# Laser cutting robot arm in a portal

**Who needs it and why**
- We are a small firm that builds trimming cells to order for press shops. Each customer trims helmets and pressed shells on his own fixtures.
- We need a laser cutting robot arm that hangs in a portal over the fixture table, so that the floor round the table stays free.

**What it must do**
- Cut anywhere in a zone of 2.0 x 1.6 m, with the nozzle 900 to 1,100 mm above the floor and the beam plumb or leaning up to 45 degrees.
- Carry 20 kg at the tool flange.
- Repeat a position within 0.1 mm.
- Swing a quarter turn, stretched and fully loaded, in 1.5 s.
- Keep a 1 mm nozzle gap on pressings that lie up to 8 mm off their nominal height.
- Let the operator shift the focus 8 mm either way by hand.
- Stop on a bump at the nozzle, and find the same tool point afterwards.
- Let the operator change the protective window in 5 minutes.

**What it must fit**
- A table 2.4 m wide passes between the feet.
- The whole is at most 4.2 m wide, 3.3 m high and 2,000 kg, on a concrete floor.
- Light: 6 kW at 1,070 nm through a QBH fibre plug, 48 mm across its water barbs. The fibre may not bend tighter than 200 mm.
- Supply: 380 V, 50 Hz, about 3 kW on average; water at 4 bar; cutting gas at 10 bar.
- Metal dust and spatter: IP54. Robot safety to ISO 10218-1.
- Laser source, chiller, cabinets and enclosure come with the cell.

**Volume and cost**
- 60 a year.
- Build cost of portal, arm and cutting head: at most €60,000.

---

## Covering the table from one fixed point

1. **The portal stands still.** A corner of the zone lies √(1,000² + 800²) = 1,281 mm from the middle. The arm has a 790 mm upper arm and 872 mm from elbow axis to wrist centre (√(250² + 835²)). Its shoulder axis lies 150 mm out from J1 and 2,102 mm above the floor. The hardest case is the head leaning 45 degrees outward over a corner at 900 mm. With the wrist on the beam's inner side, its centre is then 1,338 mm out and 1,307 mm up, 1,430 mm from the shoulder, and the arm reaches 1,662 mm. A travelling beam would add rails, a rack and a seventh large drive for reach that isn't needed, so the cost aim rules it out.

2. **Twist sizes the beam.** Stretched out with 20 kg, the arm twists the beam with about 1,040 N·m. A 300 x 300 x 10 mm tube, 1,600 mm to each column, turns 520,000 × 1,600 / (80,000 × 10 × 290³) = 0.00004 rad. That moves a nozzle 1.9 m below by 0.08 mm. A 200 mm tube of the same wall would move it 0.29 mm.

3. **The feet leave the table its way.** Each foot plate is 560 x 1,050 x 20 mm with its long side along the table's path. The inner edges are 2,640 mm apart. Each foot has four gussets and four M16 anchors. Beam and columns join with eight M20 bolts a side, so the portal travels in three pieces.

4. **The arm's seat is faced last.** Welding pulls the 25 mm pad out of flat, so its underside is faced to 23 mm afterwards. Two 10 mm dowels locate the base and four M16 bolts hold it.

## Torque at full stretch

5. **Iron above, aluminium below.** Base and turret are cast iron, because their mass doesn't load J2 and J3. The links beyond J2 are hollow A356 castings. Estimated masses are 29 kg for the upper arm, 23 kg for the elbow, 16 kg for the forearm and 4 kg for the wrist.

| Axis | Needed | Rated at the joint | Motor torque × ratio |
|---|---|---|---|
| J2 | (20×1.76 + 4×1.66 + 16×1.3 + 23×0.85 + 29×0.35) × 9.81 = 906 N·m | 1,225 | 12 × 145 = 1,740 |
| J3 | (20×0.97 + 4×0.87 + 16×0.5 + 23×0.1) × 9.81 = 326 N·m | 412 | 4 × 126 = 504 |
| J4, J5, J6 | for the load alone at most 20 kg × 0.1 m × 9.81 = 20 N·m | 80, 65, 45 | 102, 101, 70 |

6. **J1 is chosen by its bearings.** Gravity doesn't turn a vertical axis, but it tilts it with the same 1,040 N·m. The hollow cycloidal reducer bears 3,920 N·m, which leaves room for braking. At 1,225 N·m peak and an estimated 185 kg·m², the arm gains 6.6 rad/s². A quarter turn takes 2 × √(1.57 / 6.6) = 1.0 s.

7. **J4 may not rattle.** Three spur stages give 80 to 1 and leave a 50 mm passage through the output shaft. Plain gears would let the nozzle swing by their backlash. The wheels of the last two stages are therefore split and sprung apart, which should hold up to about 47 N·m.

8. **A runaway must not break castings.** At J2 the stretched arm brings about 750 J to its stop. The 4.5 mm wall of a rubber buffer alone would have to push with 750 / 0.0045 = 167 kN. A mild steel cup folds at an estimated 42 kN over 18 mm instead. J1 bends a steel blade. Both are changed after a crash.

## Keeping fibre and cables out of the joints

9. **The fibre runs outside.** Its plug measures 48 mm over the barbs, and the forearm's conduit has a 47 mm bore. Fibre, water and gas therefore hang in a free loop from a guide on the upper arm to the head. A spring balancer behind the beam carries the slack that J1 winds up.

10. **The arm's own motor cables run inside.** They pass J1 through a 54 mm tube, then the hollow upper arm, and loop outside only at shoulder and elbow. The leads of the two wrist motors go through J4.

## Holding one millimetre over a crooked pressing

11. **The head sits at 45 degrees to the flange.** With forearm and beam both plumb, J5 is then bent about 45 degrees. With a straight mount J4 and J6 would line up in just this pose, and small corrections would need large turns.

12. **A small slide follows the height.** The arm would have to move over 70 kg of its own for each correction. A 50 W motor on a ball screw of 2 mm lead gives 0.16 × 2π / 0.002 = 500 N before losses, and 200 mm/s at 6,000 rpm. Its stroke is 24 mm, 12 mm either way. With the beam leaning 45 degrees over a level sheet, a height error of 8 mm takes 8 / cos 45° = 11.3 mm, and a 20 mm stroke would fall 1.3 mm short. The gap is sensed as capacitance at the insulated nozzle.

13. **A bump releases a magnetic mount.** Its switch lies in the two-channel stop chain. A 20 mm pilot and a 4 mm dowel at each of its faces bring the tool point back when the mount is changed.

14. **The focus moves without the nozzle.** Two 200 mm lenses act as 100 mm, and two 300 mm lenses as 150 mm. Moving the collimator 4 mm shifts the focus by about 4 × (150/100)² = 9 mm. The protective window sits in a drawer with two screws.

## Making sixty a year

- **Portal:** S355 tube is sawn and plate is laser cut; both are welded and painted. Plates are flat, some with drilled or tapped holes; the knee strap has one bend.
- **Base, turret and links:** sand cast round cores, then milled. Machined faces carry about 3 mm of stock, and walls have draft.
- **Large covers:** ABS, 3 mm thick, moulded in aluminium tools, since 60 a year don't pay for steel ones. Notch edges lean 3 degrees so that the tool halves can shut.
- **Hub caps:** sintered PA12, with no tool.
- **Gears:** 16MnCr5, hobbed, case-hardened, bores and journals ground.
- **Hollow shafts:** 42CrMo4, turned, with ground seal tracks.
- **Cutting head:** mostly 6061, milled or turned; head body, collimator tube and lens cells are anodised black. The nozzle is copper.
- **Bought:** servomotors with brakes, cycloidal reducers, hypoid and bevel sets, bearings, seals, lenses, collision mount, ball screw and rail.

## Assembly and service

1. Weld the columns and the beam; face the pad; paint.
2. Join turret, J1 reducer and base, then fit the J1 motor, the J2 reducer and the J2 motor.
3. Build the forearm with its wrist, and shim the gear meshes.
4. Wind the split wheels; build the elbow round the J4 shaft, with the forearm bolted to it; bolt on the upper arm, then the elbow.
5. Lay the harness, grease the joints, set the zeros with a pin gauge and close the covers.
6. Anchor the columns, bolt on the beam, and hoist the inverted arm by two eyebolts to the pad.
7. Fit mount, slide and head; dress the lines; centre the beam.

The elbow cover comes off with its leads connected. Each wrist motor draws back and lifts out without disturbing the hypoid meshes.

## Check against the brief

- **Zone and lean:** outward, met by reach, 1,430 of 1,662 mm at the worst corner. J3's range is enough with the arm folded over the middle: the wrist centre stays at least 580 mm from the shoulder axis, and J3 lets it come within 400 mm. The room beside the columns for a head leaning outward still has to be worked out. Clearance of arm and lines round each fixture is to be tested.
- **20 kg:** met for a load centred on the flange face, by the table above, on estimated masses. For a load further out along J6's axis, J4's split wheels set the limit: 44 of their 47 N·m may be used.
- **Repeatability 0.1 mm:** to be tested. The elbow may give an estimated 0.25 mm for 100 N sideways, so the design relies on cutting without contact. At that rate 40 N takes up the whole 0.1 mm, so the pull of the dressed lines has to be worked out before release.
- **Quarter turn in 1.5 s:** met, 1.0 s by estimate.
- **Height error 8 mm:** met by the slide's stroke, 12 mm either way, of which the beam takes 8 mm when square to the sheet and 11.3 mm when leaning 45 degrees over a level one. Holding the 1 mm gap while cutting is to be tested.
- **Focus 8 mm:** met by calculation at nominal focal lengths, but with little to spare: over 9 mm away from the head and just over 8 mm toward it. The lenses' tolerance has yet to be added; if it eats the rest, the collimator needs more than 4 mm either way.
- **Bump and tool point:** to be tested.
- **Window in 5 minutes:** to be tested.
- **Table 2.4 m:** met, 2,640 mm between the feet.
- **Size:** met while the arm works below the beam, 3,760 of 4,200 mm wide over the feet and 2,985 of 3,300 mm high over the balancer.
- **Mass 2,000 kg:** met by estimate, 1,750 kg.
- **Concrete floor:** the anchors' hold isn't shown; the buyer must be asked for the slab's thickness and grade.
- **QBH, 6 kW, water and gas:** the connections fit; cooling and flow are to be tested.
- **Fibre bend 200 mm:** missed. It bends to about 95 mm above its plug and after the last guide, to about 115 mm between the two guides, and to 150 mm or less inside the beam and at the balancer. Before release, and before any laser light goes through it, it has to be re-laid with wider turns in the beam and at the balancer, re-set guides and a longer loop to the head, so that every bend keeps 200 mm. Its bends and its clearance round the moving arm then have to be tested with the laser off, and 10 m of fibre may no longer be enough. This change isn't in the model yet: it still has the fibre's tight bends.
- **Mains and 3 kW:** the voltage suits; the average draw is to be tested.
- **IP54 and ISO 10218-1:** to be tested and assessed. J3 has no hard stop in the model yet; it needs one, or a safety-rated limit.
- **€60,000:** not costed; this needs quotes for bought parts, castings and welding before release. The fixed portal and the aluminium moulds serve it.

Other weak spots:
- About 9 m of fibre lies between column foot and head, so a 10 m fibre puts the source right beside the column.
- The dressed lines hold J5 to about 280 degrees and J6 to 540. The model still allows 360 and 900, so these limits must be narrowed.
- J6's motor must turn whenever J5 does.
- The columns' inner faces stand 1,450 mm from the middle, so the arm has to fold before it swings from front to rear.

design.py (build123d, millimetres) builds the pieces and their assembly, and ends with product, the parts list, where each made piece names the folder of its shop programs. Its other words: bodies: what moves as one, the first standing still; joins: how the copies of a body hold; joints: a tree, each at 0 in the pose drawn; holds_by: the pair that keeps a setting, or hand, or load; stops: copies that meet at the end of a range; couples: gears, screws, belts and cables; followers: pushed along until they touch; springs: their two ends; cables: drawn only; order: each copy with the way it comes from, and how far; show: about six seconds of the product at work; stands: false if it is held, hung or bolted down; mounted: what a wall, door or bench holds; part_of: the larger machine; yearly: how many are made in a year; spec: the ratings, loads, sizes and flows of such a product; drives: what moves each axis; tools: tool points with their payload. Part 1 of 7:

FILE: design.py
"""Portal laser cutting robot: a six-axis hollow-wrist arm hung from a welded portal, with a height-following cutting head."""
import functools
import math
from bisect import bisect
from collections import namedtuple
from itertools import accumulate

from build123d import *


# ---------------------------------------------------------------- axes and pose
# In every link's frame z points away from the mounting face, x forward, y toward the motor covers.
J2_OUT, J2_UP = 150, 525
UPPER_ARM = 790
J4_OFFSET = 250
FOREARM = 835
FLANGE_OUT = 100
MOUNT_ANGLE = 45
J1_POSE, J3_POSE = -14, 2
J5_POSE = MOUNT_ANGLE - J3_POSE
STROKE = 24

PX, NX, PY, NY, PZ, NZ = (1, 0, 0), (-1, 0, 0), (0, 1, 0), (0, -1, 0), (0, 0, 1), (0, 0, -1)
PITCH = {3: 0.5, 4: 0.7, 5: 0.8, 6: 1, 8: 1.25, 10: 1.5, 12: 1.75, 16: 2, 20: 2.5}
TAP_DRILL = {3: 2.5, 4: 3.3, 5: 4.2, 6: 5, 8: 6.8, 10: 8.5, 12: 10.2, 16: 14, 20: 17.5}
CLEAR = {3: 3.4, 4: 4.5, 5: 5.5, 6: 6.6, 8: 9, 10: 11, 12: 13.5, 16: 18, 20: 22}
CAP_HEAD = {3: 5.5, 4: 7, 5: 8.5, 6: 10, 8: 13, 10: 16, 12: 18}
DRILL_POINT, JIG_POINT, RAMP = 140, 118, math.tan(math.radians(30))
PILOT_PLAY, RIM_PLAY = 0.04, 0.12  # off every spigot, and off those of reducer cases and retainers
PRESS = 0.03  # on the shafts of pressed gears, twice that on the cable tube
SEAT_PRESS = 0.01  # the grip on a pressed bearing ring
SEAT_RIM, NIP = 2, 0.15  # a retainer's spigot enters the seat and bears on the ring before its flange meets the housing
END_PLAY = 0.2  # behind a floating bearing
REAM_STOCK, REAM_PAST = 0.2, 1.5
EDGE, SHEET_EDGE = 0.5, 0.3  # the break on cut edges that a hand meets
STOCK = 3  # on cast faces that are machined
DRAFT = math.tan(math.radians(1.2))
SHUT_OFF = math.tan(math.radians(3))  # of a moulding's edges along which the halves of its mould shut
GATE_RELIEF, GATE_RELIEF_DEEP = 8, 1  # in the face under a moulding's gate, so that it doesn't seat on the scar

# ---------------------------------------------------------------- features
# at: points on the face; out: the way the face looks; over: how far above the face the cut also clears.
Bore = namedtuple("Bore", "name at out d depth fit lead over", defaults=(False, 0, 0))
Drill = namedtuple("Drill", "name at out d depth point", defaults=[DRILL_POINT])
Ream = namedtuple("Ream", "name at out d depth")
Tap = namedtuple("Tap", "name at out m depth")
# outline: corners (u, v, radius) on the two other axes; floor: its level; faced: open to one side at least; lead: a ramp of 30 degrees round its mouth, at this level and so wide.
Pocket = namedtuple("Pocket", "name out floor height outline island faced lead", defaults=(None, False, None))
Chamfer = namedtuple("Chamfer", "name at out d lead")
# Radial marks about z, 1 wide, whose inner ends are centred on the radius; they run out over the edge.
Ticks = namedtuple("Ticks", "name out floor height radius edge count")
# path: the rounded corners that the centre of a cutter of diameter d follows.
Rebate = namedtuple("Rebate", "name out floor height path d")
Gear = namedtuple("Gear", "module teeth z0 z1")


def polar(radius, angle, u=0, v=0):
    return u + radius * math.cos(math.radians(angle)), v + radius * math.sin(math.radians(angle))


def circle_of(d, count, first=0, u=0, v=0, step=None):
    return [polar(d / 2, first + k * (step or 360 / count), u, v) for k in range(count)]


def grid(us, vs):
    return [(u, v) for u in us for v in vs]


def moved(spots, u, v):
    return [(a + u, b + v, *radius) for a, b, *radius in spots]


def swung(spots, angle):
    """Spots or corners turned about the origin."""
    return [(*polar(b, angle + 90, *polar(a, angle)), *radius) for a, b, *radius in spots]


def on_x(x, spots):
    return [(x, u, v) for u, v in spots]


def on_y(y, spots):
    return [(u, y, v) for u, v in spots]


def on_z(z, spots):
    return [(u, v, z) for u, v in spots]


def rect(u0, u1, v0, v1, r=0):
    return [(u0, v0, r), (u1, v0, r), (u1, v1, r), (u0, v1, r)]


def square(size, r=0, u=0, v=0):
    return rect(u - size / 2, u + size / 2, v - size / 2, v + size / 2, r)


def disc(d, u=0, v=0):
    return square(d, d / 2, u, v)


def level(axis, value):
    """The sketch plane across an axis; its coordinates are the two other axes in their order."""
    return Plane.YZ.offset(value) if axis[0] else Plane.XZ.offset(-value) if axis[1] else Plane.XY.offset(value)


def turns(corners):
    """Each corner with its radius and the directions in and out."""
    points = [Vector(*c[:2]) for c in corners]
    for k, point in enumerate(points):
        radius = corners[k][2] if len(corners[k]) > 2 else 0
        yield point, radius, (point - points[k - 1]).normalized(), (points[(k + 1) % len(points)] - point).normalized()


def inset(corners, by):
    """The outline moved inward."""
    hand = math.copysign(1, sum(a[0] * b[1] - a[1] * b[0] for a, b in zip(corners, corners[1:] + corners[:1])))
    moved = []
    for point, radius, a, b in turns(corners):
        shift = Vector(-a.Y - b.Y, a.X + b.X) * (hand * by / (1 + a.dot(b)))
        convex = math.copysign(1, a.cross(b).Z * hand)
        moved.append((point.X + shift.X, point.Y + shift.Y, max(radius - by * convex, 1) if radius else 0))
    return moved


def rounded(corners, closed=True):
    """The wire through corners that are rounded by their third number."""
    arcs = []
    for point, radius, a, b in turns(corners):
        half = math.radians(a.get_angle(b)) / 2
        back = radius * math.tan(half)
        arcs.append((point - a * back, point + (b - a).normalized() * (radius / math.cos(half) - radius) if radius else None, point + b * back))
    edges = []
    for k, (start, middle, end) in enumerate(arcs):
        if middle is not None:
            edges.append(Edge.make_three_point_arc(start, middle, end))
        following = arcs[(k + 1) % len(arcs)][0]
        if (following - end).length > 1e-5 and (closed or k < len(arcs) - 1):
            edges.append(Edge.make_line(end, following))
    return Wire(edges)


def profile(corners, plane=Plane.XY):
    return plane * Face(rounded(corners))


def slab(corners, axis, low, high, mode=Mode.ADD):
    """Extrudes an outline along an axis between two levels."""
    return extrude(profile(corners, level(axis, low)), amount=high - low, dir=[abs(c) for c in axis], mode=mode)


def tapered(axis, sections, mode=Mode.ADD):
    """Lofts (level, outline) pairs along an axis with straight flanks."""
    return loft([profile(corners, level(axis, value)) for value, corners in sections], ruled=True, mode=mode)


def drawn(corners, axis, low, high, datum, wall=0, mode=Mode.ADD):
    """An outline that has its size at the datum level and narrows along the axis by the draft."""
    return tapered(axis, [(value, inset(corners, wall + (value - datum) * DRAFT)) for value in (low, high)], mode)


def notch(corners, axis, low, high, datum):
    """The steel that keeps a notch in a moulding open: it has the outline's size at the datum level, and widens toward the rim."""
    return tapered(axis, [(value, inset(corners, (value - datum) * SHUT_OFF)) for value in (low, high)], Mode.PRIVATE)


def leaning(point, out, axis, datum):
    """A point of an upright wall and its normal, once the wall is drawn along the axis."""
    rise = Vector(point).dot(Vector(axis)) - datum
    return tuple(Vector(point) - Vector(out) * (rise * DRAFT)), tuple((Vector(out) + Vector(axis) * DRAFT).normalized())


def lifted(points, out, by):
    return [tuple(Vector(p) + Vector(out) * by) for p in points]


def broken(section):
    """The points (r, z) of a turned section, each corner chamfered by its third number."""
    points = []
    for point, size, a, b in turns(section):
        points += [point - a * size, point + b * size] if size else [point]
    return [(p.X, p.Y) for p in points]


def spin(section, origin=(0, 0, 0), axis=PZ, mode=Mode.ADD, blend=False):
    """Revolves a section (r, z); its third numbers are chamfers, or radii with blend."""
    across = Plane(origin, z_dir=axis).x_dir
    plane = Plane(origin, x_dir=across, z_dir=across.cross(Vector(axis)))
    return revolve(profile(section if blend else broken(section), plane), Axis(origin, axis), mode=mode)


def blend_in(part, radius):
    """Rounds the corner where the last feature meets the casting."""
    fillet(part.edges(Select.NEW), radius)


def sleeve(bore, outside, z0, z1, edge=0):
    return [(bore / 2, z0, edge if bore else 0), (outside / 2, z0, edge), (outside / 2, z1, edge), (bore / 2, z1, edge if bore else 0)]


def point_of(d, angle=DRILL_POINT):
    return d / 2 / math.tan(math.radians(angle / 2))


def drill_depth(tap):
    return tap.depth + 3 * PITCH[tap.m]


def hole_section(cut):
    if isinstance(cut, Tap):
        r, deep = TAP_DRILL[cut.m] / 2, drill_depth(cut)
        return [(0, 1), (cut.m / 2, 1), (cut.m / 2, -cut.depth), (r, -cut.depth), (r, -deep), (0, -deep - point_of(2 * r))]
    r = cut.d / 2
    if isinstance(cut, Chamfer):
        return [(0, 0), (r + cut.lead, 0), (r, -cut.lead), (0, -cut.lead)]
    if isinstance(cut, Drill):
        return [(0, 1), (r, 1), (r, -cut.depth), (0, -cut.depth - point_of(cut.d, cut.point))]
    if isinstance(cut, Ream):
        pilot, deep = r - REAM_STOCK / 2, cut.depth + REAM_PAST
        return [(0, 1), (r, 1), (r, -cut.depth), (pilot, -cut.depth), (pilot, -deep), (0, -deep - point_of(2 * pilot))]
    mouth = [(r + cut.lead, cut.over), (r + cut.lead, 0)][cut.over == 0:] + [(r, -cut.lead)] if cut.lead else [(r, cut.over)]
    return [(0, cut.over), *mouth, (r, -cut.depth), (0, -cut.depth)]


def machine(cuts):
    """Takes faces, pockets, bores, drilled and tapped holes out of the part that is being built."""
    for cut in cuts:
        if isinstance(cut, Pocket):
            floor = profile(cut.outline, level(cut.out, cut.floor))
            if cut.island:
                floor = floor.cut(profile(cut.island, level(cut.out, cut.floor)))
            extrude(floor, amount=cut.height, dir=cut.out, mode=Mode.SUBTRACT)
            if cut.lead:
                mouth, wide = cut.lead
                tapered(cut.out, [(mouth - sum(cut.out) * wide / RAMP, cut.outline), (mouth, inset(cut.outline, -wide))], Mode.SUBTRACT)
        elif isinstance(cut, Ticks):
            tick = extrude(profile(rect(cut.radius - 0.5, cut.edge + 2, -0.5, 0.5, 0.5), level(cut.out, cut.floor)), amount=cut.height, dir=cut.out, mode=Mode.PRIVATE)
            add([Rot(0, 0, 360 * k / cut.count) * tick for k in range(cut.count)], mode=Mode.SUBTRACT)
        elif isinstance(cut, Rebate):
            extrude(level(cut.out, cut.floor) * Face(rounded(cut.path, False).offset_2d(cut.d / 2)), amount=cut.height, dir=cut.out, mode=Mode.SUBTRACT)
        else:
            tool = spin(hole_section(cut), mode=Mode.PRIVATE)
            add([Plane(point, z_dir=cut.out).location * tool for point in cut.at], mode=Mode.SUBTRACT)


def counterbored(name, at, out, m, sunk, through):
    return [Bore(f"{name} counterbores", at, out, CAP_HEAD[m] + 1, sunk), Drill(f"{name} holes", [tuple(Vector(p) - Vector(out) * sunk) for p in at], out, CLEAR[m], through - sunk + 1)]


def flats(name, out, floor, height, across, reach, cutter=12):
    """Two flats, one at each side of y = 0, cut from the end."""
    return [Rebate(name, out, floor, height, grid((-reach, reach), (side * (across + cutter) / 2,)), cutter) for side in (-1, 1)]


def zero_hole(point, out):
    """Each axis has one in both its links. The two pins of the mastering gauge enter them together only at its zero"""
    return Drill("zero hole", [point], out, 4, 5, JIG_POINT)


def toothed(gear, mode=Mode.ADD):
    """Extrudes involute teeth of 20 degrees, one of them on +x."""
    m, z, angle = gear.module, gear.teeth, math.radians(20)
    pitch, base, root, tip = m * z / 2, m * z / 2 * math.cos(angle), m * (z / 2 - 1.25), m * (z / 2 + 1)
    involute = lambda r: math.tan(a := math.acos(min(base / r, 1))) - a
    half = lambda r: math.degrees((math.pi * m / 2 - BACKLASH * m) / 2 / pitch + involute(pitch) - involute(r))
    low = max(base, root)
    radii = [low + (tip - low) * f for f in (0, 0.1, 0.3, 0.6, 1)]
    edges = []
    for k in range(z):
        mid, nxt = 360 * k / z, 360 * (k + 1) / z
        if low > root:
            edges += [Edge.make_line(polar(root, mid + s * half(low)), polar(low, mid + s * half(low))) for s in (-1, 1)]
        edges += [Edge.make_spline([Vector(polar(r, mid + s * half(r))) for r in radii]) for s in (-1, 1)]
        edges.append(Edge.make_three_point_arc(polar(tip, mid - half(tip)), polar(tip, mid), polar(tip, mid + half(tip))))
        edges.append(Edge.make_three_point_arc(polar(root, mid + half(low)), polar(root, (mid + nxt) / 2), polar(root, nxt - half(low))))
    return extrude(Plane.XY.offset(gear.z0) * Face(Wire(edges)), amount=gear.z1 - gear.z0, dir=PZ, mode=mode)


def tip_d(gear):
    return gear.module * (gear.teeth + 2)


def root_d(gear):
    return gear.module * (gear.teeth - 2.5)


def centres(a, b):
    return a.module * (a.teeth + b.teeth) / 2


def meshed(turn, a, b, toward):
    """How gear b stands when gear a stands at turn, and b lies in the direction toward."""
    return toward + 180 + 180 / b.teeth - (turn - toward) * a.teeth / b.teeth


def cast_section(s, a0, a1, widest, p0, p1, n0, n1):
    """A full oval across x at s: a0 to a1 in y, p0 to p1 in z, with the parting at z = 0 and draft from it. n: 2 an ellipse, 7 nearly square."""
    edges = []
    for high in (p1, p0):
        fine = []
        for k in range(401):
            c, rise = math.cos(k * math.pi / 400), math.sin(k * math.pi / 400) if 0 < k < 400 else 0
            half, n = (a1 - widest, n1) if c > 0 else (a0 - widest, n0)
            rise = rise ** (2 / n)
            fine.append(Vector(s, widest + (half - math.copysign(1.5 * DRAFT * high, half) * rise) * abs(c) ** (2 / n), high * rise))
        run = [0, *accumulate((b - a).length for a, b in zip(fine, fine[1:]))]
        spots = [(bisect(run, d := run[-1] * k / 16) - 1, d) for k in range(1, 16)]
        points = [fine[0], *(fine[i] + (fine[i + 1] - fine[i]) * ((d - run[i]) / (run[i + 1] - run[i])) for i, d in spots), fine[-1]]
        ways = [Vector(0, -1.5 * DRAFT * abs(high), way * high).normalized() * (run[-1] / 16) for way in (1, -1)]
        edges.append(Edge.make_spline(points, ways, parameters=list(range(17)), scale=False))
    return Wire(edges)


def flowing(rows, plane, wall=0, span=None, count=24):
    """A smooth solid through rows of cast_section, or the room a wall inside it."""
    rates = [[(v - u) / (b[0] - a[0]) for u, v in zip(a, b)] for a, b in zip(rows, rows[1:])]
    slopes = [rates[0], *([2 * p * q / (p + q) if p * q > 0 else 0 for p, q in zip(a, b)] for a, b in zip(rates, rates[1:])), rates[-1]]
    first, last = span or (rows[0][0], rows[-1][0])
    sections = []
    for i in range(count):
        s = first + (last - first) * i / (count - 1)
        k = min(bisect([r[0] for r in rows], s), len(rows) - 1) - 1
        h = rows[k + 1][0] - rows[k][0]
        t = (s - rows[k][0]) / h
        row = [(1 + 2 * t) * (1 - t) ** 2 * a + t * (1 - t) ** 2 * h * p + t * t * (3 - 2 * t) * b + t * t * (t - 1) * h * q for a, b, p, q in zip(rows[k], rows[k + 1], slopes[k], slopes[k + 1])]
        sections.append(plane * cast_section(*(v + wall * way for v, way in zip(row, (0, 1, -1, 0, 1, -1, 0, 0)))))
    return Solid.make_loft(sections)


# ---------------------------------------------------------------- portal
TUBE, TUBE_R = 300, 20
TUBE_WALL = 10
PORTAL_WIDTH, BEAM_UNDER = 3500, 2650
COLUMN_X = (PORTAL_WIDTH - TUBE) / 2
PLATE = 20
COLUMN_TOP = BEAM_UNDER - 2 * PLATE
FOOT = rect(-280, 280, -525, 525, 10)
ANCHORS, SPARE_ANCHORS, ANCHOR_HOLE = grid((-240, 240), (-490, 490)), grid((-240, 240), (0,)), 20
GUSSET = [(20, 0), (340, 0), (340, 25), (40, 585), (0, 585), (0, 20)]
GUSSET_X = 118
SEAT_DEPTH = 540
SEAT = rect(-630, 160, -SEAT_DEPTH / 2, SEAT_DEPTH / 2, 5)
SEAT_BOLTS = grid((-500, -310, -130, 50), (-230, 230))
SEAT_WINDOW = 200
KNEE_T, KNEE_WIDTH = 10, 260
KNEE_REACH, KNEE_TIP, KNEE_DROP, KNEE_HEEL, KNEE_BEND = 380, 110, 480, 100, 15
RIB_T = 15
RIB = [(20, 0), (110, 0), (110, 25), (20, 185), (0, 185), (0, 20)]
PAD_RIB = [(20, 0), (110, 0), (110, 25), (20, 255), (0, 255), (0, 20)]
RIBS_X, PAD_RIB_X = (1010, 1380, 1735), 210
PAD, PAD_T = rect(-235, 235, -SEAT_DEPTH / 2, SEAT_DEPTH / 2, 5), 25
PAD_FACED, PAD_DOWEL, PAD_DOWEL_LONG, PAD_DOWEL_OUT = 2, 10, 24, 145
DUCT_DEEP, DUCT_HIGH, DUCT_WALL, DUCT_R, DUCT_FROM, DUCT_TO = 60, 80, 3, 6, 340, 1600
END_CAP, END_CAP_T = square(290, 15), 6
HAND_HOLE, HAND_COVER, HAND_COVER_T, HAND_SCREWS = 180, 230, 4, circle_of(208, 6)  # through it the lines are led round into the beam
BEAM_LENGTH = PORTAL_WIDTH - 2 * END_CAP_T
LUG = [(0, 0), (45, 0, 5), (45, 22, 5), (12, 22, 5), (12, 100, 5), (25, 100, 5), (25, 120, 5), (0, 120)]
LUG_Z = 1535
CONDUIT_HOLE = 64  # the plug of the fibre passes it
FOOT_ENTRIES = grid((-65, 10), (65,))
BEAM_ENTRIES = grid((-COLUMN_X,), (-45, 45))
HOSE_EXIT, CABLE_EXIT = (150, TUBE / 2), (50, TUBE / 2)
# A spring balancer on a jib behind the beam carries the bight of dress conduit that J1 winds up, and pays it out
JIB_X, JIB_Z, JIB_T, JIB_OUT = 240, BEAM_UNDER + TUBE - 20, 10, 660
JIB = [(0, -150), (JIB_OUT + 85, -20, 5), (JIB_OUT + 85, 30, 5), (0, -10)]
BALANCER_D, BALANCER_WIDE, BALANCER_FOOT, BALANCER_NOSE, BALANCER_SCREWS = 110, 48, 3, 68, grid((-66, 66), (0,))
JIB_CUTS = [Tap("balancer screws", on_z(JIB_T, moved(BALANCER_SCREWS, JIB_OUT, 0)), PZ, 6, JIB_T + 2)]
BASE_BOLTS = grid((-145, 145), (-145, 145))
COLUMN_EARTH = (70, -TUBE / 2, 90)
COLUMN_CUTS = [Drill("conduit entries", on_y(-TUBE / 2, FOOT_ENTRIES), NY, CONDUIT_HOLE, 2 * TUBE_WALL), Tap("earth screw", [COLUMN_EARTH], NY, 6, TUBE_WALL + 2)]
BEAM_CUTS = [Drill("conduit holes", on_z(0, BEAM_ENTRIES), NZ, CONDUIT_HOLE, 2 * TUBE_WALL),
             Drill("cable and hose holes", on_y(TUBE / 2, [CABLE_EXIT, HOSE_EXIT]), PY, CONDUIT_HOLE, 2 * TUBE_WALL)]
SEAT_CUTS = [Tap("beam bolts", on_z(PLATE, SEAT_BOLTS), PZ, 20, PLATE + 6)]
PAD_FIXTURE = [Drill("fixture holes", on_z(0, grid((-192, 192), (-240, 240))), NZ, 8, PAD_T + 2)]
PAD_CUTS = [Pocket("robot face", NZ, PAD_FACED, PAD_FACED + 1, rect(-178, 178, -SEAT_DEPTH, SEAT_DEPTH, 40), faced=True),
            Ream("base dowels", on_z(PAD_FACED, grid((-PAD_DOWEL_OUT, PAD_DOWEL_OUT), (0,))), NZ, PAD_DOWEL, PAD_DOWEL_LONG / 2)]
PAD_JIG = [Tap("base bolts", on_z(PAD_FACED, BASE_BOLTS), NZ, 16, PAD_T + 3)]
END_CAP_CUTS = [Tap("cover screws", on_z(END_CAP_T, HAND_SCREWS), PZ, 6, END_CAP_T + 2)]


def break_ends(part, axis, edge=EDGE, faced=0):
    """Chamfers the outline of both end faces; the first the wider by what is faced off it later."""
    for end, wide in ((0, edge + faced), (-1, edge)):
        chamfer(part.faces().sort_by(axis)[end].outer_wire().edges(), wide)


def plate(corners, thickness, holes=(), cuts=(), edge=0, faced=0):
    """A flat plate on z = 0; holes are (diameter, spots)."""
    with BuildPart() as part:
        with BuildSketch():
            add(profile(corners))
            for d, spots in holes:
                with Locations(*spots):
                    Circle(d / 2, mode=Mode.SUBTRACT)
        extrude(amount=thickness, dir=PZ)
        if edge:
            break_ends(part, Axis.Z, edge, faced)
        machine(cuts)
    return part.part


def make_column(cuts=()):
    with BuildPart() as column:
        with BuildSketch():
            RectangleRounded(TUBE, TUBE, TUBE_R)
            RectangleRounded(TUBE - 2 * TUBE_WALL, TUBE - 2 * TUBE_WALL, TUBE_R - TUBE_WALL, mode=Mode.SUBTRACT)
        extrude(amount=COLUMN_TOP - PLATE)
        machine(cuts)
    return column.part


def make_cable_column():
    return make_column(COLUMN_CUTS)


def make_beam():
    with BuildPart() as beam:
        with BuildSketch(Plane.YZ), Locations((0, TUBE / 2)):
            RectangleRounded(TUBE, TUBE, TUBE_R)
            RectangleRounded(TUBE - 2 * TUBE_WALL, TUBE - 2 * TUBE_WALL, TUBE_R - TUBE_WALL, mode=Mode.SUBTRACT)
        extrude(amount=BEAM_LENGTH / 2, both=True)
        break_ends(beam, Axis.X)
        machine(BEAM_CUTS)
    return beam.part


def make_duct():
    with BuildPart() as duct:
        with BuildSketch(Plane.YZ):
            RectangleRounded(DUCT_DEEP, DUCT_HIGH, DUCT_R)
            RectangleRounded(DUCT_DEEP - 2 * DUCT_WALL, DUCT_HIGH - 2 * DUCT_WALL, DUCT_R - DUCT_WALL, mode=Mode.SUBTRACT)
        extrude(amount=DUCT_TO - DUCT_FROM)
        break_ends(duct, Axis.X)
    return duct.part


def make_foot_plate():
    return plate(FOOT, PLATE, [(ANCHOR_HOLE, ANCHORS + SPARE_ANCHORS)], edge=EDGE)


def make_gusset():
    return plate(GUSSET, PLATE, edge=EDGE)


def make_seat():
    return plate(SEAT, PLATE, [(SEAT_WINDOW, [(0, 0)])], SEAT_CUTS, edge=EDGE)


def make_beam_plate():
    return plate(SEAT, PLATE, [(SEAT_WINDOW, [(0, 0)]), (CLEAR[20], SEAT_BOLTS)], edge=EDGE)


KNEE = [(0, 0), (0, -KNEE_DROP), (KNEE_HEEL, -KNEE_DROP, KNEE_BEND + KNEE_T), (KNEE_REACH, -KNEE_TIP), (KNEE_REACH, 0)]
KNEE_SLOPE = math.degrees(math.atan2(KNEE_DROP - KNEE_TIP, KNEE_REACH - KNEE_HEEL))


def make_knee_plate():
    return plate(KNEE, KNEE_T, edge=EDGE)


def make_knee_strap():
    tip = (KNEE_REACH - KNEE_HEEL, KNEE_DROP - KNEE_TIP)
    inner_heel = (-KNEE_T * math.tan(math.radians(KNEE_SLOPE / 2)), KNEE_T, KNEE_BEND)
    side = [(-KNEE_HEEL, 0), (0, 0, KNEE_BEND + KNEE_T), tip, polar(KNEE_T, KNEE_SLOPE + 90, *tip), inner_heel, (-KNEE_HEEL, KNEE_T)]
    with BuildPart() as strap:
        slab(side, PY, KNEE_T - KNEE_WIDTH / 2, KNEE_WIDTH / 2 - KNEE_T)
    return strap.part


def make_rib():
    return plate(RIB, RIB_T)


def make_pad_rib():
    return plate(PAD_RIB, RIB_T)


def make_pad():
    return plate(PAD, PAD_T, cuts=PAD_CUTS + PAD_FIXTURE + PAD_JIG, edge=EDGE, faced=PAD_FACED)


def make_end_cap():
    return plate(END_CAP, END_CAP_T, [(HAND_HOLE, [(0, 0)])], END_CAP_CUTS, edge=EDGE)


def make_hand_cover():
    return plate(disc(HAND_COVER), HAND_COVER_T, [(CLEAR[6], HAND_SCREWS)])


def make_lug():
    return plate(LUG, PLATE)


def make_jib():
    return plate(JIB, JIB_T, cuts=JIB_CUTS, edge=EDGE)


def make_balancer():
    """Its cord leaves along -y."""
    with BuildPart() as balancer:
        add(plate(rect(-76, 76, -14, 14, 6), BALANCER_FOOT, [(CLEAR[6], BALANCER_SCREWS)]))
        spin(sleeve(0, BALANCER_D, BALANCER_FOOT, BALANCER_WIDE, 6))
        spin(sleeve(0, 16, 0, BALANCER_NOSE, 2), (0, 0, BALANCER_WIDE / 2), NY)
    return balancer.part


# ---------------------------------------------------------------- standard parts
BUTTON_HEAD = {3: (5.7, 1.65), 4: (7.6, 2.2), 5: (9.5, 2.75), 8: (14, 4.4)}
HEXAGON = {16: (24, 10), 20: (30, 12.5)}
SOCKET = {3: 2.5, 4: 3, 5: 4, 6: 5, 8: 6, 10: 8, 12: 10}
Bearing = namedtuple("Bearing", "name bore outside width")
Seal = namedtuple("Seal", "shaft outside width")
Key = namedtuple("Key", "width length sunk")
LockNut = namedtuple("LockNut", "thread pitch outside thick")
Coil = namedtuple("Coil", "outside wire coils free fitted")
Circlip = namedtuple("Circlip", "shaft thick groove wide")
B6000, B7202, B7002 = Bearing("ball bearing 6000", 10, 26, 8), Bearing("paired angular contact ball bearing 7202 B", 15, 35, 11), Bearing("angular contact ball bearing 7002 A", 15, 32, 9)
PINION_NUT, CROSS_NUT, FLANGE_NUT = LockNut(10, 0.75, 18, 4), LockNut(15, 1, 25, 5), LockNut(60, 1, 74, 8)
SHIM, CROSS_SHIM, RING_SHIM = 0.5, (15, 21), (60, 75)  # DIN 988, picked from 0.1 to 1 to set each mesh
J4_BEARING, WRIST_BEARING = Bearing("crossed roller bearing with split outer ring", 80, 120, 16), Bearing("crossed roller bearing with split outer ring", 60, 90, 13)
J1_SEAL, J4_SEAL, J4_REAR_SEAL, WRIST_SEAL, TAIL_SEAL = Seal(60, 80, 8), Seal(90, 110, 12), Seal(56, 72, 8), Seal(70, 85, 7), Seal(55, 63, 5)
KEY_3, KEY_4, LONG_KEY, CROSS_KEY = Key(3, 10, 1.8), Key(4, 10, 2.5), Key(4, 20, 2.5), Key(5, 28, 3)  # DIN 6885 A
BACKLASH = 0.04  # of the module, off each tooth


def hexagon(across, z0, z1, mode=Mode.ADD):
    return slab(circle_of(across / math.cos(math.pi / 6), 6), PZ, z0, z1, mode)


@functools.cache
def make_screw(standard, m, length):
    with BuildPart() as screw:
        spin([(0, -length), (m / 2, -length, min(0.12 * m, 0.6)), (m / 2, 0), (0, 0)])
        if standard == "ISO4762":
            spin([(0, 0), (CAP_HEAD[m] / 2, 0), (CAP_HEAD[m] / 2, m, m / 10), (0, m)])
            hexagon(SOCKET[m], 0.45 * m, m, Mode.SUBTRACT)
        elif standard == "ISO7380":
            d, high = BUTTON_HEAD[m]
            spin([(0, 0), (d / 2, 0), (d / 2, 0.15 * high), (0.45 * d, 0.4 * high), (0.25 * d, high), (0, high)])
            hexagon(0.6 * m, 0.4 * high, high, Mode.SUBTRACT)
        elif standard == "ISO4017":
            hexagon(HEXAGON[m][0], 0, HEXAGON[m][1])
        else:
            hexagon(m / 2, -0.5 * m, 0, Mode.SUBTRACT)
    return screw.part


def turned(section, cuts=()):
    with BuildPart() as part:
        spin(section)
        machine(cuts)
    return part.part


def bearing_track(bearing):
    """Balls and rollers are drawn as a ridge on the inner ring"""
    return (bearing.bore + bearing.outside) / 4, bearing.width * 0.27, bearing.width / 2


def make_inner_ring(bearing):
    p, h, c = bearing_track(bearing)
    return turned([(bearing.bore / 2, 0, 0.6), (p - 0.25, 0), (p - 0.25, c - h), (p, c - h), (p + h, c), (p, c + h), (p - 0.25, c + h), (p - 0.25, 2 * c), (bearing.bore / 2, 2 * c, 0.6)])


def make_outer_ring(bearing):
    p, h, c = bearing_track(bearing)
    return turned([(p + 0.25, 0), (bearing.outside / 2, 0, 0.6), (bearing.outside / 2, 2 * c, 0.6), (p + 0.25, 2 * c), (p + 0.25, c + h), (p + 0.25 + h, c), (p + 0.25, c - h)])


def make_seal(seal):
    """The air side lies on z = 0."""
    r, out, w = seal.shaft / 2, seal.outside / 2, seal.width
    wall = min(1.5, (out - r) / 4)
    return turned([(r + 1, 0), (out, 0), (out, w), (out - wall, w), (out - wall, wall), (r + 1 + wall, wall), (r + 1 + wall, w - 1), (r + 1, w - 1), (r, w - 2), (r, w - 2.6), (r + 1, w - 4)])


def key_outline(key, z=0):
    return rect(-key.width / 2, key.width / 2, z - key.length / 2, z + key.length / 2, key.width / 2)


def make_key(key):
    """It lies along z with its underside on x = 0."""
    with BuildPart() as part:
        slab(key_outline(key), PX, 0, key.width)
    return part.part


def key_seat(key, shaft, z):
    return Pocket("key seat", PX, shaft / 2 - key.sunk, key.sunk + 1, key_outline(key, z))


def keyway_top(key, bore):
    return bore / 2 + key.width - key.sunk + 0.2


def keyway(key, bore, z0, z1):
    slab(rect(0, keyway_top(key, bore), -key.width / 2, key.width / 2), PZ, z0, z1, Mode.SUBTRACT)


def make_nut():
    with BuildPart() as nut:
        hexagon(HEXAGON[16][0], 0, 14.8)
        Cylinder(8, 30, mode=Mode.SUBTRACT)
    return nut.part


def make_lock_nut(size):
    with BuildPart() as nut:
        spin(sleeve(size.thread, size.outside, 0, size.thick, 0.5))
        with PolarLocations(size.outside / 2, 4):
            Box(3, 3, 2 * size.thick, mode=Mode.SUBTRACT)
    return nut.part


WASHERS = {6: (6.4, 12), 10: (10.5, 20), 16: (17, 30)}
WASHER_T = {6: 1.6, 10: 2, 16: 3}


def make_washer(m):
    return turned(sleeve(*WASHERS[m], 0, WASHER_T[m]))


def make_shim(size):
    return turned(sleeve(*size, 0, SHIM))


TERMINAL_T, TERMINAL_BARREL, TERMINAL_END = 1.7, 5.5, 18


def make_terminal():
    """The wire leaves along +x."""
    with BuildPart() as terminal:
        slab([(-5, -5, 5), (6, -5), (11, -2), (11, 2), (6, 5), (-5, 5, 5)], PZ, 0, TERMINAL_T)
        spin(sleeve(0, TERMINAL_BARREL, 10, TERMINAL_END), (0, 0, TERMINAL_BARREL / 2 + 0.1), PX)
        Cylinder(WASHERS[6][0] / 2, 3 * TERMINAL_T, mode=Mode.SUBTRACT)
    return terminal.part


ANCHOR_UP = PLATE + 24  # its length in the concrete is left off


def make_anchor():
    return turned(sleeve(0, 16, 0, ANCHOR_UP, 1))


END_WASHER_T, GROMMET_LIP = 1, 2.5


def make_end_washer():
    return turned(sleeve(4.3, 12, 0, END_WASHER_T))


def make_grommet(hole, wall, leads=None):
    """The wall's outer face is z = 0. Given its leads (diameter, u, v), it is solid and closes round each; its slits are not drawn"""
    r, rim = hole / 2, hole / 2 + min(4, hole // 9)
    bore = [(0, GROMMET_LIP), (0, -wall - GROMMET_LIP)] if leads else [(r - 3, GROMMET_LIP, 1), (r - 3, -wall - GROMMET_LIP, 1)]
    section = [*bore, (rim, -wall - GROMMET_LIP, 1.5), (rim, -wall), (r, -wall), (r, 0), (rim, 0), (rim, GROMMET_LIP, 1.5)]
    return turned(section, [Bore("lead", [(u, v, GROMMET_LIP)], PZ, d, wall + 2 * GROMMET_LIP) for d, u, v in leads or ()])


def make_circlip(clip):
    """DIN 471, as it sits in its groove; its gap looks along +x."""
    r = clip.groove / 2
    with BuildPart() as ring:
        with BuildSketch():
            with Locations((-clip.wide / 4, 0)):
                Circle(r + 0.75 * clip.wide)
            with Locations((r + clip.wide / 2 - 1, 0)):
                RectangleRounded(clip.wide + 1, 2.6 * clip.wide, 2)
            Circle(r, mode=Mode.SUBTRACT)
            with Locations((r, 0)):
                Rectangle(3 * clip.wide, 0.6 * clip.wide, mode=Mode.SUBTRACT)
            with Locations(*grid((r + clip.wide / 2 - 0.5,), (-0.8 * clip.wide, 0.8 * clip.wide))):
                Circle(1.75, mode=Mode.SUBTRACT)
        extrude(amount=clip.thick)
    return ring.part


def make_dowel(d, length):
    return turned(sleeve(0, d, 0, length, 0.5))


def dowel_slot(d, u, v, du, dv):
    """It takes the second dowel of a pair, and lets their distance vary by du or dv."""
    r = d / 2 + 0.01
    return rect(u - r - du, u + r + du, v - r - dv, v + r + dv, r)


def make_coil(coil):
    return turned(sleeve(coil.outside - 2 * coil.wire, coil.outside, 0, coil.fitted))


# Fittings that pass through a wall and take a nut behind it. The wall's face is z = 0.
Bulkhead = namedtuple("Bulkhead", "thread pitch inside flange out bore")
BASE_SOCKET, ELBOW_SOCKET, SPARE_SOCKET, UNION = Bulkhead(28, 1.5, 22, 36, 30, 0), Bulkhead(32, 1.5, 14, 38, 18, 0), Bulkhead(22, 1.5, 12, 34, 18, 0), Bulkhead(12, 1, 12, 18, 14, 6)
ELBOW_SIGNAL, GLAND = Bulkhead(25, 1.5, 14, 30, 18, 0), Bulkhead(8, 1.25, 6, 11, 13, 4)
ELBOW_PLUGS = (ELBOW_SOCKET, ELBOW_SIGNAL)  # power and signal differ in size, so that neither plug enters the other's socket
PANEL_NUT_T, PLUG_OUT, SPOUT = 5, 60, (26, 0, 31)


def wall_hole(fitting):
    return fitting.thread + 0.5


def make_bulkhead(fitting):
    r, rim, bore = fitting.thread / 2, fitting.flange / 2, fitting.bore / 2
    with BuildPart() as part:
        spin([(bore, -fitting.inside), (r, -fitting.inside, 0.8), (r, 0), (rim, 0), (rim, 4), (rim - 2, 4), (rim - 2, 7), (rim, 7), (rim, fitting.out, 2), (bore, fitting.out)])
        if fitting is BASE_SOCKET:
            spin([(0, fitting.out), (r, fitting.out), (r, PLUG_OUT, 1), (0, PLUG_OUT)])
        if fitting in ELBOW_PLUGS:
            spin(sleeve(0, 2 * r, fitting.out - 4, SPOUT[2] + r - 2, 3))
            spin(sleeve(0, 2 * r - 11, 0, SPOUT[0], 1), (0, 0, SPOUT[2]), PX)
    return part.part


def make_panel_nut(fitting):
    with BuildPart() as nut:
        hexagon(fitting.thread + 4, 0, PANEL_NUT_T)
        spin(sleeve(0, fitting.thread, 0, PANEL_NUT_T), mode=Mode.SUBTRACT)
    return nut.part


NIPPLE_THREAD = 5.5


def make_grease_nipple():
    with BuildPart() as nipple:
        spin([(0, -NIPPLE_THREAD), (3, -NIPPLE_THREAD, 0.5), (3, 0), (2.2, 0), (2.2, 5.5), (3.25, 7.5), (3.25, 9), (2, 10.5), (0, 10.5)])
        hexagon(7, 0, 3)
    return nipple.part


def grease_ports(ports, depth):
    """Every grease room has an inlet and an outlet: (point, way out)."""
    return [Tap("grease port", [point], out, 6, depth) for point, out in ports]


# AC servomotors: flange face on z = 0, shaft toward +z, plugs toward +x. Sizes of the usual frames
Servo = namedtuple("Servo", "frame corner spigot circle m flange stator brake encoder cap rotor shaft reach key")
BIG = Servo(130, 24, 110, 145, 8, 12, 128, 50, 38, 84, 80, 24, 36, Key(8, 25, 4))
MIDDLE = Servo(90, 12, 80, 100, 6, 10, 78, 34, 28, 66, 54, 16, 32, Key(5, 16, 3))
SMALL = Servo(58, 6, 40, 63, 5, 7, 63, 32, 24, 48, 32, 9, 25, KEY_3)
TINY = Servo(40, 4, 30, 46, 4, 5, 45, 14, 16, 36, 18, 8, 22, None)
SHAFT_END = {BIG: (8, 19), MIDDLE: (5, 12.5), SMALL: (4, 10)}  # DIN 332 D
SPIGOT_LONG = 3
DOWEL, DOWEL_LONG = 6, 16


def motor_holes(servo, u=0, v=0):
    return circle_of(servo.circle, 4, 45, u, v)


def motor_outline(servo):
    """A square whose corners are cut back for the screws."""
    half, cut = servo.frame / 2, (servo.circle - CAP_HEAD[servo.m] - 1) / math.sqrt(2) - servo.frame / 2
    return [(half, -cut), (half, cut), (cut, half), (-cut, half), (-half, cut), (-half, -cut), (-cut, -half), (cut, -half)]


def motor_plugs(servo):
    """Where the power lead and the encoder lead leave."""
    back = servo.flange + servo.stator + servo.brake
    return (servo.frame / 2 + servo.frame / 8, 0, -back + servo.brake / 2), (servo.cap / 2 + servo.frame / 8, 0, -back - servo.encoder / 2)


def make_motor_stator(servo):
    back = servo.flange + servo.stator
    with BuildPart() as stator:
        slab(square(servo.frame, servo.corner), PZ, -servo.flange, 0)
        slab(motor_outline(servo), PZ, -back, -servo.flange)
        spin(sleeve(0, servo.spigot - PILOT_PLAY, 0, SPIGOT_LONG))
        spin(sleeve(0, servo.shaft + 2.1, -back, SPIGOT_LONG), mode=Mode.SUBTRACT)
        spin(sleeve(0, servo.rotor + 1, -back + 5, -servo.flange - 5), mode=Mode.SUBTRACT)
        machine([Bore("screws", on_z(0, motor_holes(servo)), PZ, CLEAR[servo.m], servo.flange)])
    return stator.part


def make_motor_brake(servo):
    front = -servo.flange - servo.stator
    x, _, z = motor_plugs(servo)[0]
    with BuildPart() as brake:
        slab(motor_outline(servo), PZ, front - servo.brake, front)
        slab(square(servo.frame / 4, 2, 0, z), PX, servo.frame / 2, x)
        spin(sleeve(0, servo.shaft + 2.1, front - servo.brake, front), mode=Mode.SUBTRACT)
        spin(sleeve(0, servo.rotor + 1, z - 2.5, z + 2.5), mode=Mode.SUBTRACT)
    return brake.part


def make_motor_encoder(servo):
    front = -servo.flange - servo.stator - servo.brake
    x, _, z = motor_plugs(servo)[1]
    with BuildPart() as encoder:
        spin([(0, front), (0, front - servo.encoder), (servo.cap / 2, front - servo.encoder, 3), (servo.cap / 2, front)])
        slab(square(servo.frame / 5, 2, 0, z), PX, servo.cap / 4, x)
        spin(sleeve(0, servo.shaft + 2.1, z, front), mode=Mode.SUBTRACT)
    return encoder.part


def shaft_shoulder(servo):
    return servo.reach - (servo.key.length + 2 if servo.key else 12)


def make_motor_rotor(servo):
    back, disc_z, seat = servo.flange + servo.stator, motor_plugs(servo)[0][2], shaft_shoulder(servo)
    with BuildPart() as rotor:
        spin(sleeve(0, servo.shaft + 2, motor_plugs(servo)[1][2] + 1, seat if servo in (BIG, SMALL) else SPIGOT_LONG))
        spin(sleeve(0, servo.shaft, 0, servo.reach, 0.5))
        spin(sleeve(0, servo.rotor, -back + 5.1, -servo.flange - 5.1))
        spin(sleeve(0, servo.rotor - 4, disc_z - 2, disc_z + 2))
        if servo.key:
            under = servo.shaft / 2 - servo.key.sunk
            slab(key_outline(servo.key, seat + 1 + servo.key.length / 2), PX, under, under + servo.key.width)
        if servo in SHAFT_END:
            machine([Tap("shaft end", [(0, 0, servo.reach)], PZ, *SHAFT_END[servo])])
    return rotor.part


# Cycloidal reducers: the case's mounting face on z = 0, its spigot toward -z
Reducer = namedtuple("Reducer", "outside flange spigot deep circle count m carrier output out_circle out_count out_m pilot motor gap sunk")
J2_REDUCER = Reducer(222, 22, 186, 38, 204, 16, 8, 160, 32, 126, 12, 10, 90, BIG, 62, 11)
J3_REDUCER = Reducer(160, 20, 128, 27, 144, 16, 6, 112, 32, 84, 9, 10, 56, MIDDLE, 40, 8)
OUTPUT_THREAD = 18


def carrier_section(bore, d, z0, z1):
    """A carrier with the ridges of its two angular bearings."""
    r = d / 2
    ridges = [p for z in (z0 + 8, z1 - 20) for p in ((r, z - 4), (r + 4, z), (r, z + 4))]
    return [(bore / 2, z0), (r, z0), *ridges, (r, z1), (bore / 2, z1)]


def make_reducer_case(r):
    with BuildPart() as case:
        spin([(0, -r.deep), ((r.spigot - RIM_PLAY) / 2, -r.deep, 1), ((r.spigot - RIM_PLAY) / 2, 0), (r.outside / 2, 0, 1), (r.outside / 2, r.flange, 1), (0, r.flange)])
        spin(sleeve(0, r.carrier + 0.2, -r.deep, r.flange), mode=Mode.SUBTRACT)
        spin(carrier_section(0, r.carrier + 0.2, 1 - r.deep, r.output), mode=Mode.SUBTRACT)
        machine(counterbored("case", on_z(r.flange, circle_of(r.circle, r.count)), PZ, r.m, r.m + 1, r.flange)[:1])
        machine([Bore("case", on_z(r.flange, circle_of(r.circle, r.count)), PZ, CLEAR[r.m], r.flange)])
    return case.part


def make_reducer_carrier(r):
    with BuildPart() as carrier:
        spin(carrier_section(0, r.carrier, 1 - r.deep, r.output))
        spin(sleeve(0, r.pilot - PILOT_PLAY, r.output - 2, r.output + 4, 0.5))
        spin(sleeve(0, r.motor.shaft + 15, -r.deep, r.output - 6), mode=Mode.SUBTRACT)
        machine([Tap("output", on_z(r.output, circle_of(r.out_circle, r.out_count)), PZ, r.out_m, OUTPUT_THREAD)])
    return carrier.part


def make_reducer_input(r):
    start, end = SPIGOT_LONG + 7 - r.gap, r.motor.reach - r.gap
    with BuildPart() as gear:
        spin(sleeve(0, r.motor.shaft + 14, start, r.output - 7, 1))
        spin(sleeve(0, r.motor.shaft, start, end), mode=Mode.SUBTRACT)
        keyway(r.motor.key, r.motor.shaft, start, end)
        machine(counterbored("screw", [(0, 0, r.output - 7)], PZ, SHAFT_END[r.motor][0], r.sunk, r.output - 7 - end))
    return gear.part


# ---------------------------------------------------------------- base and J1
BASE_FOOT, BASE_FOOT_T = square(343, 28), 22
BASE_TOP = 225
BASE_WIDE, BASE_NARROW = square(320, 115), square(278, 132)
BASE_WALL, BASE_DECK = 36, 38
BOX_BACK, BOX_HALF, BOX_HIGH = -232, 118, 150
BASE_MOUTH, BOX_ROOM = inset(BASE_WIDE, BASE_WALL - 2), rect(BOX_BACK + 16, -40, 17 - BOX_HALF, BOX_HALF - 17, 8)
BOX_WINDOW = rect(-92, 92, 32, 118, 5)
PANEL, PANEL_T = rect(-112, 112, 12, 138, 8), 4
PANEL_SCREWS = grid((-102, 0, 102), (22, 128))
POWER_AT, SIGNAL_AT, BATTERY_AT = (-68, 75), (-10, 75), (58, 75)
POWER_FLANGE, POWER_FLANGE_T, POWER_INSIDE, POWER_OUT = (43, 113), 4.5, 16, 105  # bulkhead housing and hood of size 16 B
POWER_WINDOW, POWER_SCREWS = rect(-17.5, 17.5, -41, 41, 1), grid((-16, 16), (-51.5, 51.5))
BATTERY_BOX, BATTERY_SCREWS, BATTERY_LID = 60, grid((0,), (-35, 35)), rect(-33, 33, -40, 40, 6)
BATTERY_WINDOW = square(BATTERY_BOX + 1, 4, *BATTERY_AT)
BASE_PINS = grid((-110, 110), (-158,)) + grid((-110, 110), (158,))
BASE_EARTH = (-188, POWER_AT[0], BOX_HIGH - 1)
J1_FACE = 290
J1_CASE, J1_FLANGE_T = 250, 50
J1_CARRIER, J1_PILOT, J1_SPIGOT = 190, 100, 208
J1_FIXED = circle_of(152, 18)
J1_RIM = circle_of(232, 17, -144, step=18)  # with a gap at the motor
J1_WHEEL, J1_PINION = Gear(2, 78, 297, 311), Gear(2, 24, 25, 47)
J1_INNER_RATIO = 36.75
J1_MOTOR_X = -centres(J1_WHEEL, J1_PINION)
CABLE_TUBE = sleeve(54, J1_SEAL.shaft + 2 * PRESS, 208, 340, 1)
TUBE_SEAL_Z, TUBE_SEAL_T = 331, 12  # it closes round the leads, and shuts the base off from the turret
TUBE_LEADS = [(15, -7, -12), (9, 9, -14), (4, 0, 0), (10, 14, 2), (7, 12, 14), (10, 0, 16), (7, -12, 10)]  # the arm's power, signal and earth; power and encoder of J1, and of J2
# A buffer on the turret meets a steel blade on the base half a degree past each end of J1. The blade is rooted far under the buffer and tapers, so that a crash bends it
# at 24 to 30 kN and through 50 degrees before it can slip by: 1180 J, for the 1070 of the stretched arm at full speed and load. It is then changed
J1_STOP_R, J1_STOP_ANGLE, BLADE_SEAT = 152, -24, 175
BLADE_WIDE, BLADE_T, BLADE_ROOT, BLADE_HIGH, BLADE_FOOT, BLADE_HALF, BLADE_SCREWS = 30, 14, 25, J1_FACE - BLADE_SEAT - 4, 20, 48, grid((0,), (-36, 36))
BLADE_AT = Rot(0, 0, J1_STOP_ANGLE + 180) * Pos(J1_STOP_R - 2, 0, BLADE_SEAT)
BLADE_SIDE = [(BLADE_HALF, 0), (BLADE_HALF, BLADE_FOOT, 1), (BLADE_ROOT / 2, BLADE_FOOT, 10), (BLADE_T / 2, BLADE_HIGH - 24, 10), (BLADE_T / 2, BLADE_HIGH, 1)]
BLADE = BLADE_SIDE + [(-c[0], *c[1:]) for c in reversed(BLADE_SIDE)]
BLADE_CUTS = [Drill("screw holes", on_z(0, BLADE_SCREWS), NZ, CLEAR[12], BLADE_FOOT + 1)]
BASE_LEAN = Vector(0, BASE_TOP - BASE_FOOT_T - 10, BASE_WIDE[1][0] - BASE_NARROW[1][0]).normalized()
EYEBOLTS = [((0, side * 149, 120), (0, side * BASE_LEAN.Y, BASE_LEAN.Z)) for side in (-1, 1)]  # the inverted arm is hoisted by them

BASE_CUTS = [
    Pocket("mounting face", NZ, 0, STOCK + 1, rect(-310, 250, -215, 215, 40), faced=True),
    Bore("reducer screw seats", on_z(BASE_TOP - BASE_DECK, J1_FIXED), NZ, 16, 2, over=1),
    Drill("foot holes", on_z(0, BASE_BOLTS), NZ, CLEAR[16], BASE_FOOT_T + 2),
    Bore("dowel hole", [(0, PAD_DOWEL_OUT, 0)], NZ, PAD_DOWEL + PILOT_PLAY, PAD_DOWEL_LONG / 2 + 2, True, 1),
    Pocket("dowel slot", NZ, PAD_DOWEL_LONG / 2 + 2, PAD_DOWEL_LONG, dowel_slot(PAD_DOWEL + PILOT_PLAY / 2, 0, -PAD_DOWEL_OUT, 0, 2)),
    Pocket("reducer face", PZ, BASE_TOP, STOCK + 1, disc(470), faced=True),
    Pocket("blade seat", PZ, BLADE_SEAT, BASE_TOP - BLADE_SEAT + 1, swung(rect(J1_STOP_R - BLADE_WIDE / 2 - 4, J1_STOP_R + 30, -95, 95, 10), J1_STOP_ANGLE + 180)),
    Tap("blade screws", [tuple((BLADE_AT * Pos(p)).position) for p in BLADE_SCREWS], PZ, 12, 24),
    Bore("reducer pilot", [(0, 0, BASE_TOP)], PZ, J1_PILOT, BASE_DECK + 1, True, 1),
    Bore("bolt seats", on_z(BASE_FOOT_T, BASE_BOLTS), PZ, 36, 1, over=2),
    Pocket("earth seat", PZ, BASE_EARTH[2], 3, rect(BASE_EARTH[0] - 30, BASE_EARTH[0] + 12, BASE_EARTH[1] - 12, BASE_EARTH[1] + 12, 10)),
    Tap("earth screw", [BASE_EARTH], PZ, 6, 11),
    Drill("reducer screw holes", on_z(BASE_TOP, J1_FIXED), PZ, CLEAR[8], BASE_DECK + 1),
    *(Rebate("panel face", out, BOX_HIGH / 2 - out[2], BOX_HIGH, grid((BOX_BACK - 10,), (-BOX_HALF - 17, BOX_HALF + 17)), 20) for out in (PZ, NZ)),
]
BASE_FIXTURE = [Drill("fixture holes", on_z(-STOCK, BASE_PINS), NZ, 8, BASE_FOOT_T + 2 * STOCK)]
BASE_JIG = [Tap("panel screws", on_x(BOX_BACK, PANEL_SCREWS), NX, 5, 10), *(Tap("eyebolt", [p], out, 16, 24) for p, out in EYEBOLTS), zero_hole((140, 0, 200), PX)]


@functools.cache
def base_outside():
    box = rect(BOX_BACK - 2.5, -60, -BOX_HALF, BOX_HALF, 8)
    with BuildPart() as base:
        tapered(PZ, [(-STOCK, inset(BASE_FOOT, -0.5)), (BASE_FOOT_T - 1, BASE_FOOT), (BASE_FOOT_T + 1, inset(BASE_FOOT, 2))])
        tapered(PZ, [(BASE_FOOT_T - 4, BASE_WIDE), (BASE_TOP - 14, BASE_NARROW), (BASE_TOP - 4, inset(BASE_NARROW, 5)), (BASE_TOP + STOCK, inset(BASE_NARROW, 16))])
        blend_in(base, 6)
        tapered(PZ, [(-STOCK, inset(box, -BOX_HIGH * DRAFT)), (BOX_HIGH - 4, box), (BOX_HIGH, inset(box, 4))])
        blend_in(base, 4)
        seat = rect(-50, BLADE_WIDE / 2 + 2, -BLADE_HALF - 1, BLADE_HALF + 1, 8)
        add(BLADE_AT * tapered(PZ, [(BOX_HIGH - BLADE_SEAT - 4, inset(seat, -1)), (STOCK, seat)], Mode.PRIVATE))
    return base.part


@functools.cache
def base_room():
    under = BASE_TOP - BASE_DECK
    with BuildPart() as room:
        tapered(PZ, [(-STOCK - 1, BASE_MOUTH), (under - 8, inset(BASE_NARROW, BASE_WALL - 2)), (under, inset(BASE_NARROW, BASE_WALL + 6))])
        slab(BOX_ROOM, PZ, -STOCK - 1, BOX_HIGH - 17)
        slab(BOX_WINDOW, PX, BOX_BACK - 20, BOX_BACK + 20)
        spin(sleeve(0, J1_PILOT - 2 * STOCK, under - 1, BASE_TOP + 10))
    return room.part


def make_base():
    with BuildPart() as base:
        add(base_outside())
        add(base_room(), mode=Mode.SUBTRACT)
        machine(BASE_CUTS + BASE_FIXTURE + BASE_JIG)
    return base.part


def make_stop_blade():
    with BuildPart() as blade:
        slab(BLADE, PX, -BLADE_WIDE / 2, BLADE_WIDE / 2)
        machine(BLADE_CUTS)
    return blade.part


PANEL_HOLES, PANEL_WINDOWS = [(CLEAR[5], PANEL_SCREWS), (wall_hole(BASE_SOCKET), [SIGNAL_AT])], [BATTERY_WINDOW, moved(POWER_WINDOW, *POWER_AT)]
PANEL_CUTS = [Tap("battery case and power socket screws", on_z(PANEL_T, moved(BATTERY_SCREWS, *BATTERY_AT) + moved(POWER_SCREWS, *POWER_AT)), PZ, 4, PANEL_T + 2)]


def make_connector_panel():
    with BuildPart() as panel:
        add(plate(PANEL, PANEL_T, PANEL_HOLES, PANEL_CUTS))
        for window in PANEL_WINDOWS:
            slab(window, PZ, 0, PANEL_T, Mode.SUBTRACT)
    return panel.part


def make_power_socket():
    """With the hood of its plug"""
    half, long = (size / 2 for size in POWER_FLANGE)
    hood = rect(-half, half, -46.5, 46.5, 5)
    with BuildPart() as socket:
        slab(inset(POWER_WINDOW, 0.5), PZ, -POWER_INSIDE, 0)
        slab(rect(-half, half, -long, long, 5), PZ, 0, POWER_FLANGE_T)
        tapered(PZ, [(POWER_FLANGE_T, hood), (POWER_OUT - 45, hood), (POWER_OUT - 20, rect(1 - half, half - 1, -28, 28, 5))])
        spin(sleeve(0, 36, POWER_OUT - 21, POWER_OUT, 1))
        machine([Bore("screws", on_z(POWER_FLANGE_T, POWER_SCREWS), PZ, CLEAR[4], POWER_FLANGE_T)])
    return socket.part


C_CELL, CELL_SPOTS = (26, 50), grid((-13.5, 13.5), (-13.5, 13.5))


def make_battery_case():
    with BuildPart() as case:
        slab(square(BATTERY_BOX, 4), PZ, -C_CELL[1], 0)
        slab(BATTERY_LID, PZ, 0, 3)
        machine([Bore("cells", on_z(3, CELL_SPOTS), PZ, C_CELL[0] + 0.4, C_CELL[1]), Bore("screws", on_z(3, BATTERY_SCREWS), PZ, CLEAR[4], 3)])
    return case.part


def make_battery_lid():
    return plate(BATTERY_LID, 3, [(CLEAR[4], BATTERY_SCREWS)])


def make_cell():
    return turned(sleeve(0, C_CELL[0], 0, C_CELL[1], 1))


def make_j1_case():
    r, under = J1_CASE / 2, J1_FACE - J1_FLANGE_T
    with BuildPart() as case:
        spin([(0, BASE_TOP + 3), (r - 17, BASE_TOP + 3), (r - 17, under), (r, under, 1), (r, J1_FACE, 1), ((J1_SPIGOT - RIM_PLAY) / 2, J1_FACE), ((J1_SPIGOT - RIM_PLAY) / 2, J1_FACE + 4, 0.5), (0, J1_FACE + 4)])
        spin(carrier_section(0, J1_CARRIER + 0.2, BASE_TOP, J1_FACE + 4), mode=Mode.SUBTRACT)
        machine([Bore("rim screws", on_z(J1_FACE, J1_RIM), PZ, CLEAR[8], J1_FLANGE_T)])
    return case.part


def centre_hub(play):
    """The hub of the centre gear with the ridge of its bearing."""
    r, end, race = 42 + play / 2, J1_FACE - 46 - play / 2, J1_FACE - 10
    return [(0, end), (r, end), (r, race - 3), (r + 3, race), (r, race + 3), (r, J1_WHEEL.z0), (0, J1_WHEEL.z0)]


def make_j1_carrier():
    with BuildPart() as carrier:
        spin(carrier_section(0, J1_CARRIER, BASE_TOP, J1_FACE + 4))
        spin(sleeve(0, J1_PILOT - PILOT_PLAY, BASE_TOP - 10, BASE_TOP + 1, 0.5))
        spin(centre_hub(0.2), mode=Mode.SUBTRACT)
        machine([Bore("passage", [(0, 0, BASE_TOP - 10)], NZ, 66, 90), Bore("seal", [(0, 0, BASE_TOP - 10)], NZ, J1_SEAL.outside, J1_SEAL.width),
                 Tap("base screws", on_z(BASE_TOP, J1_FIXED), NZ, 8, 18)])
    return carrier.part


def make_j1_centre_gear():
    with BuildPart() as gear:
        toothed(J1_WHEEL)
        spin(centre_hub(0))
        spin(sleeve(0, 66, BASE_TOP, J1_WHEEL.z1), mode=Mode.SUBTRACT)
    return gear.part
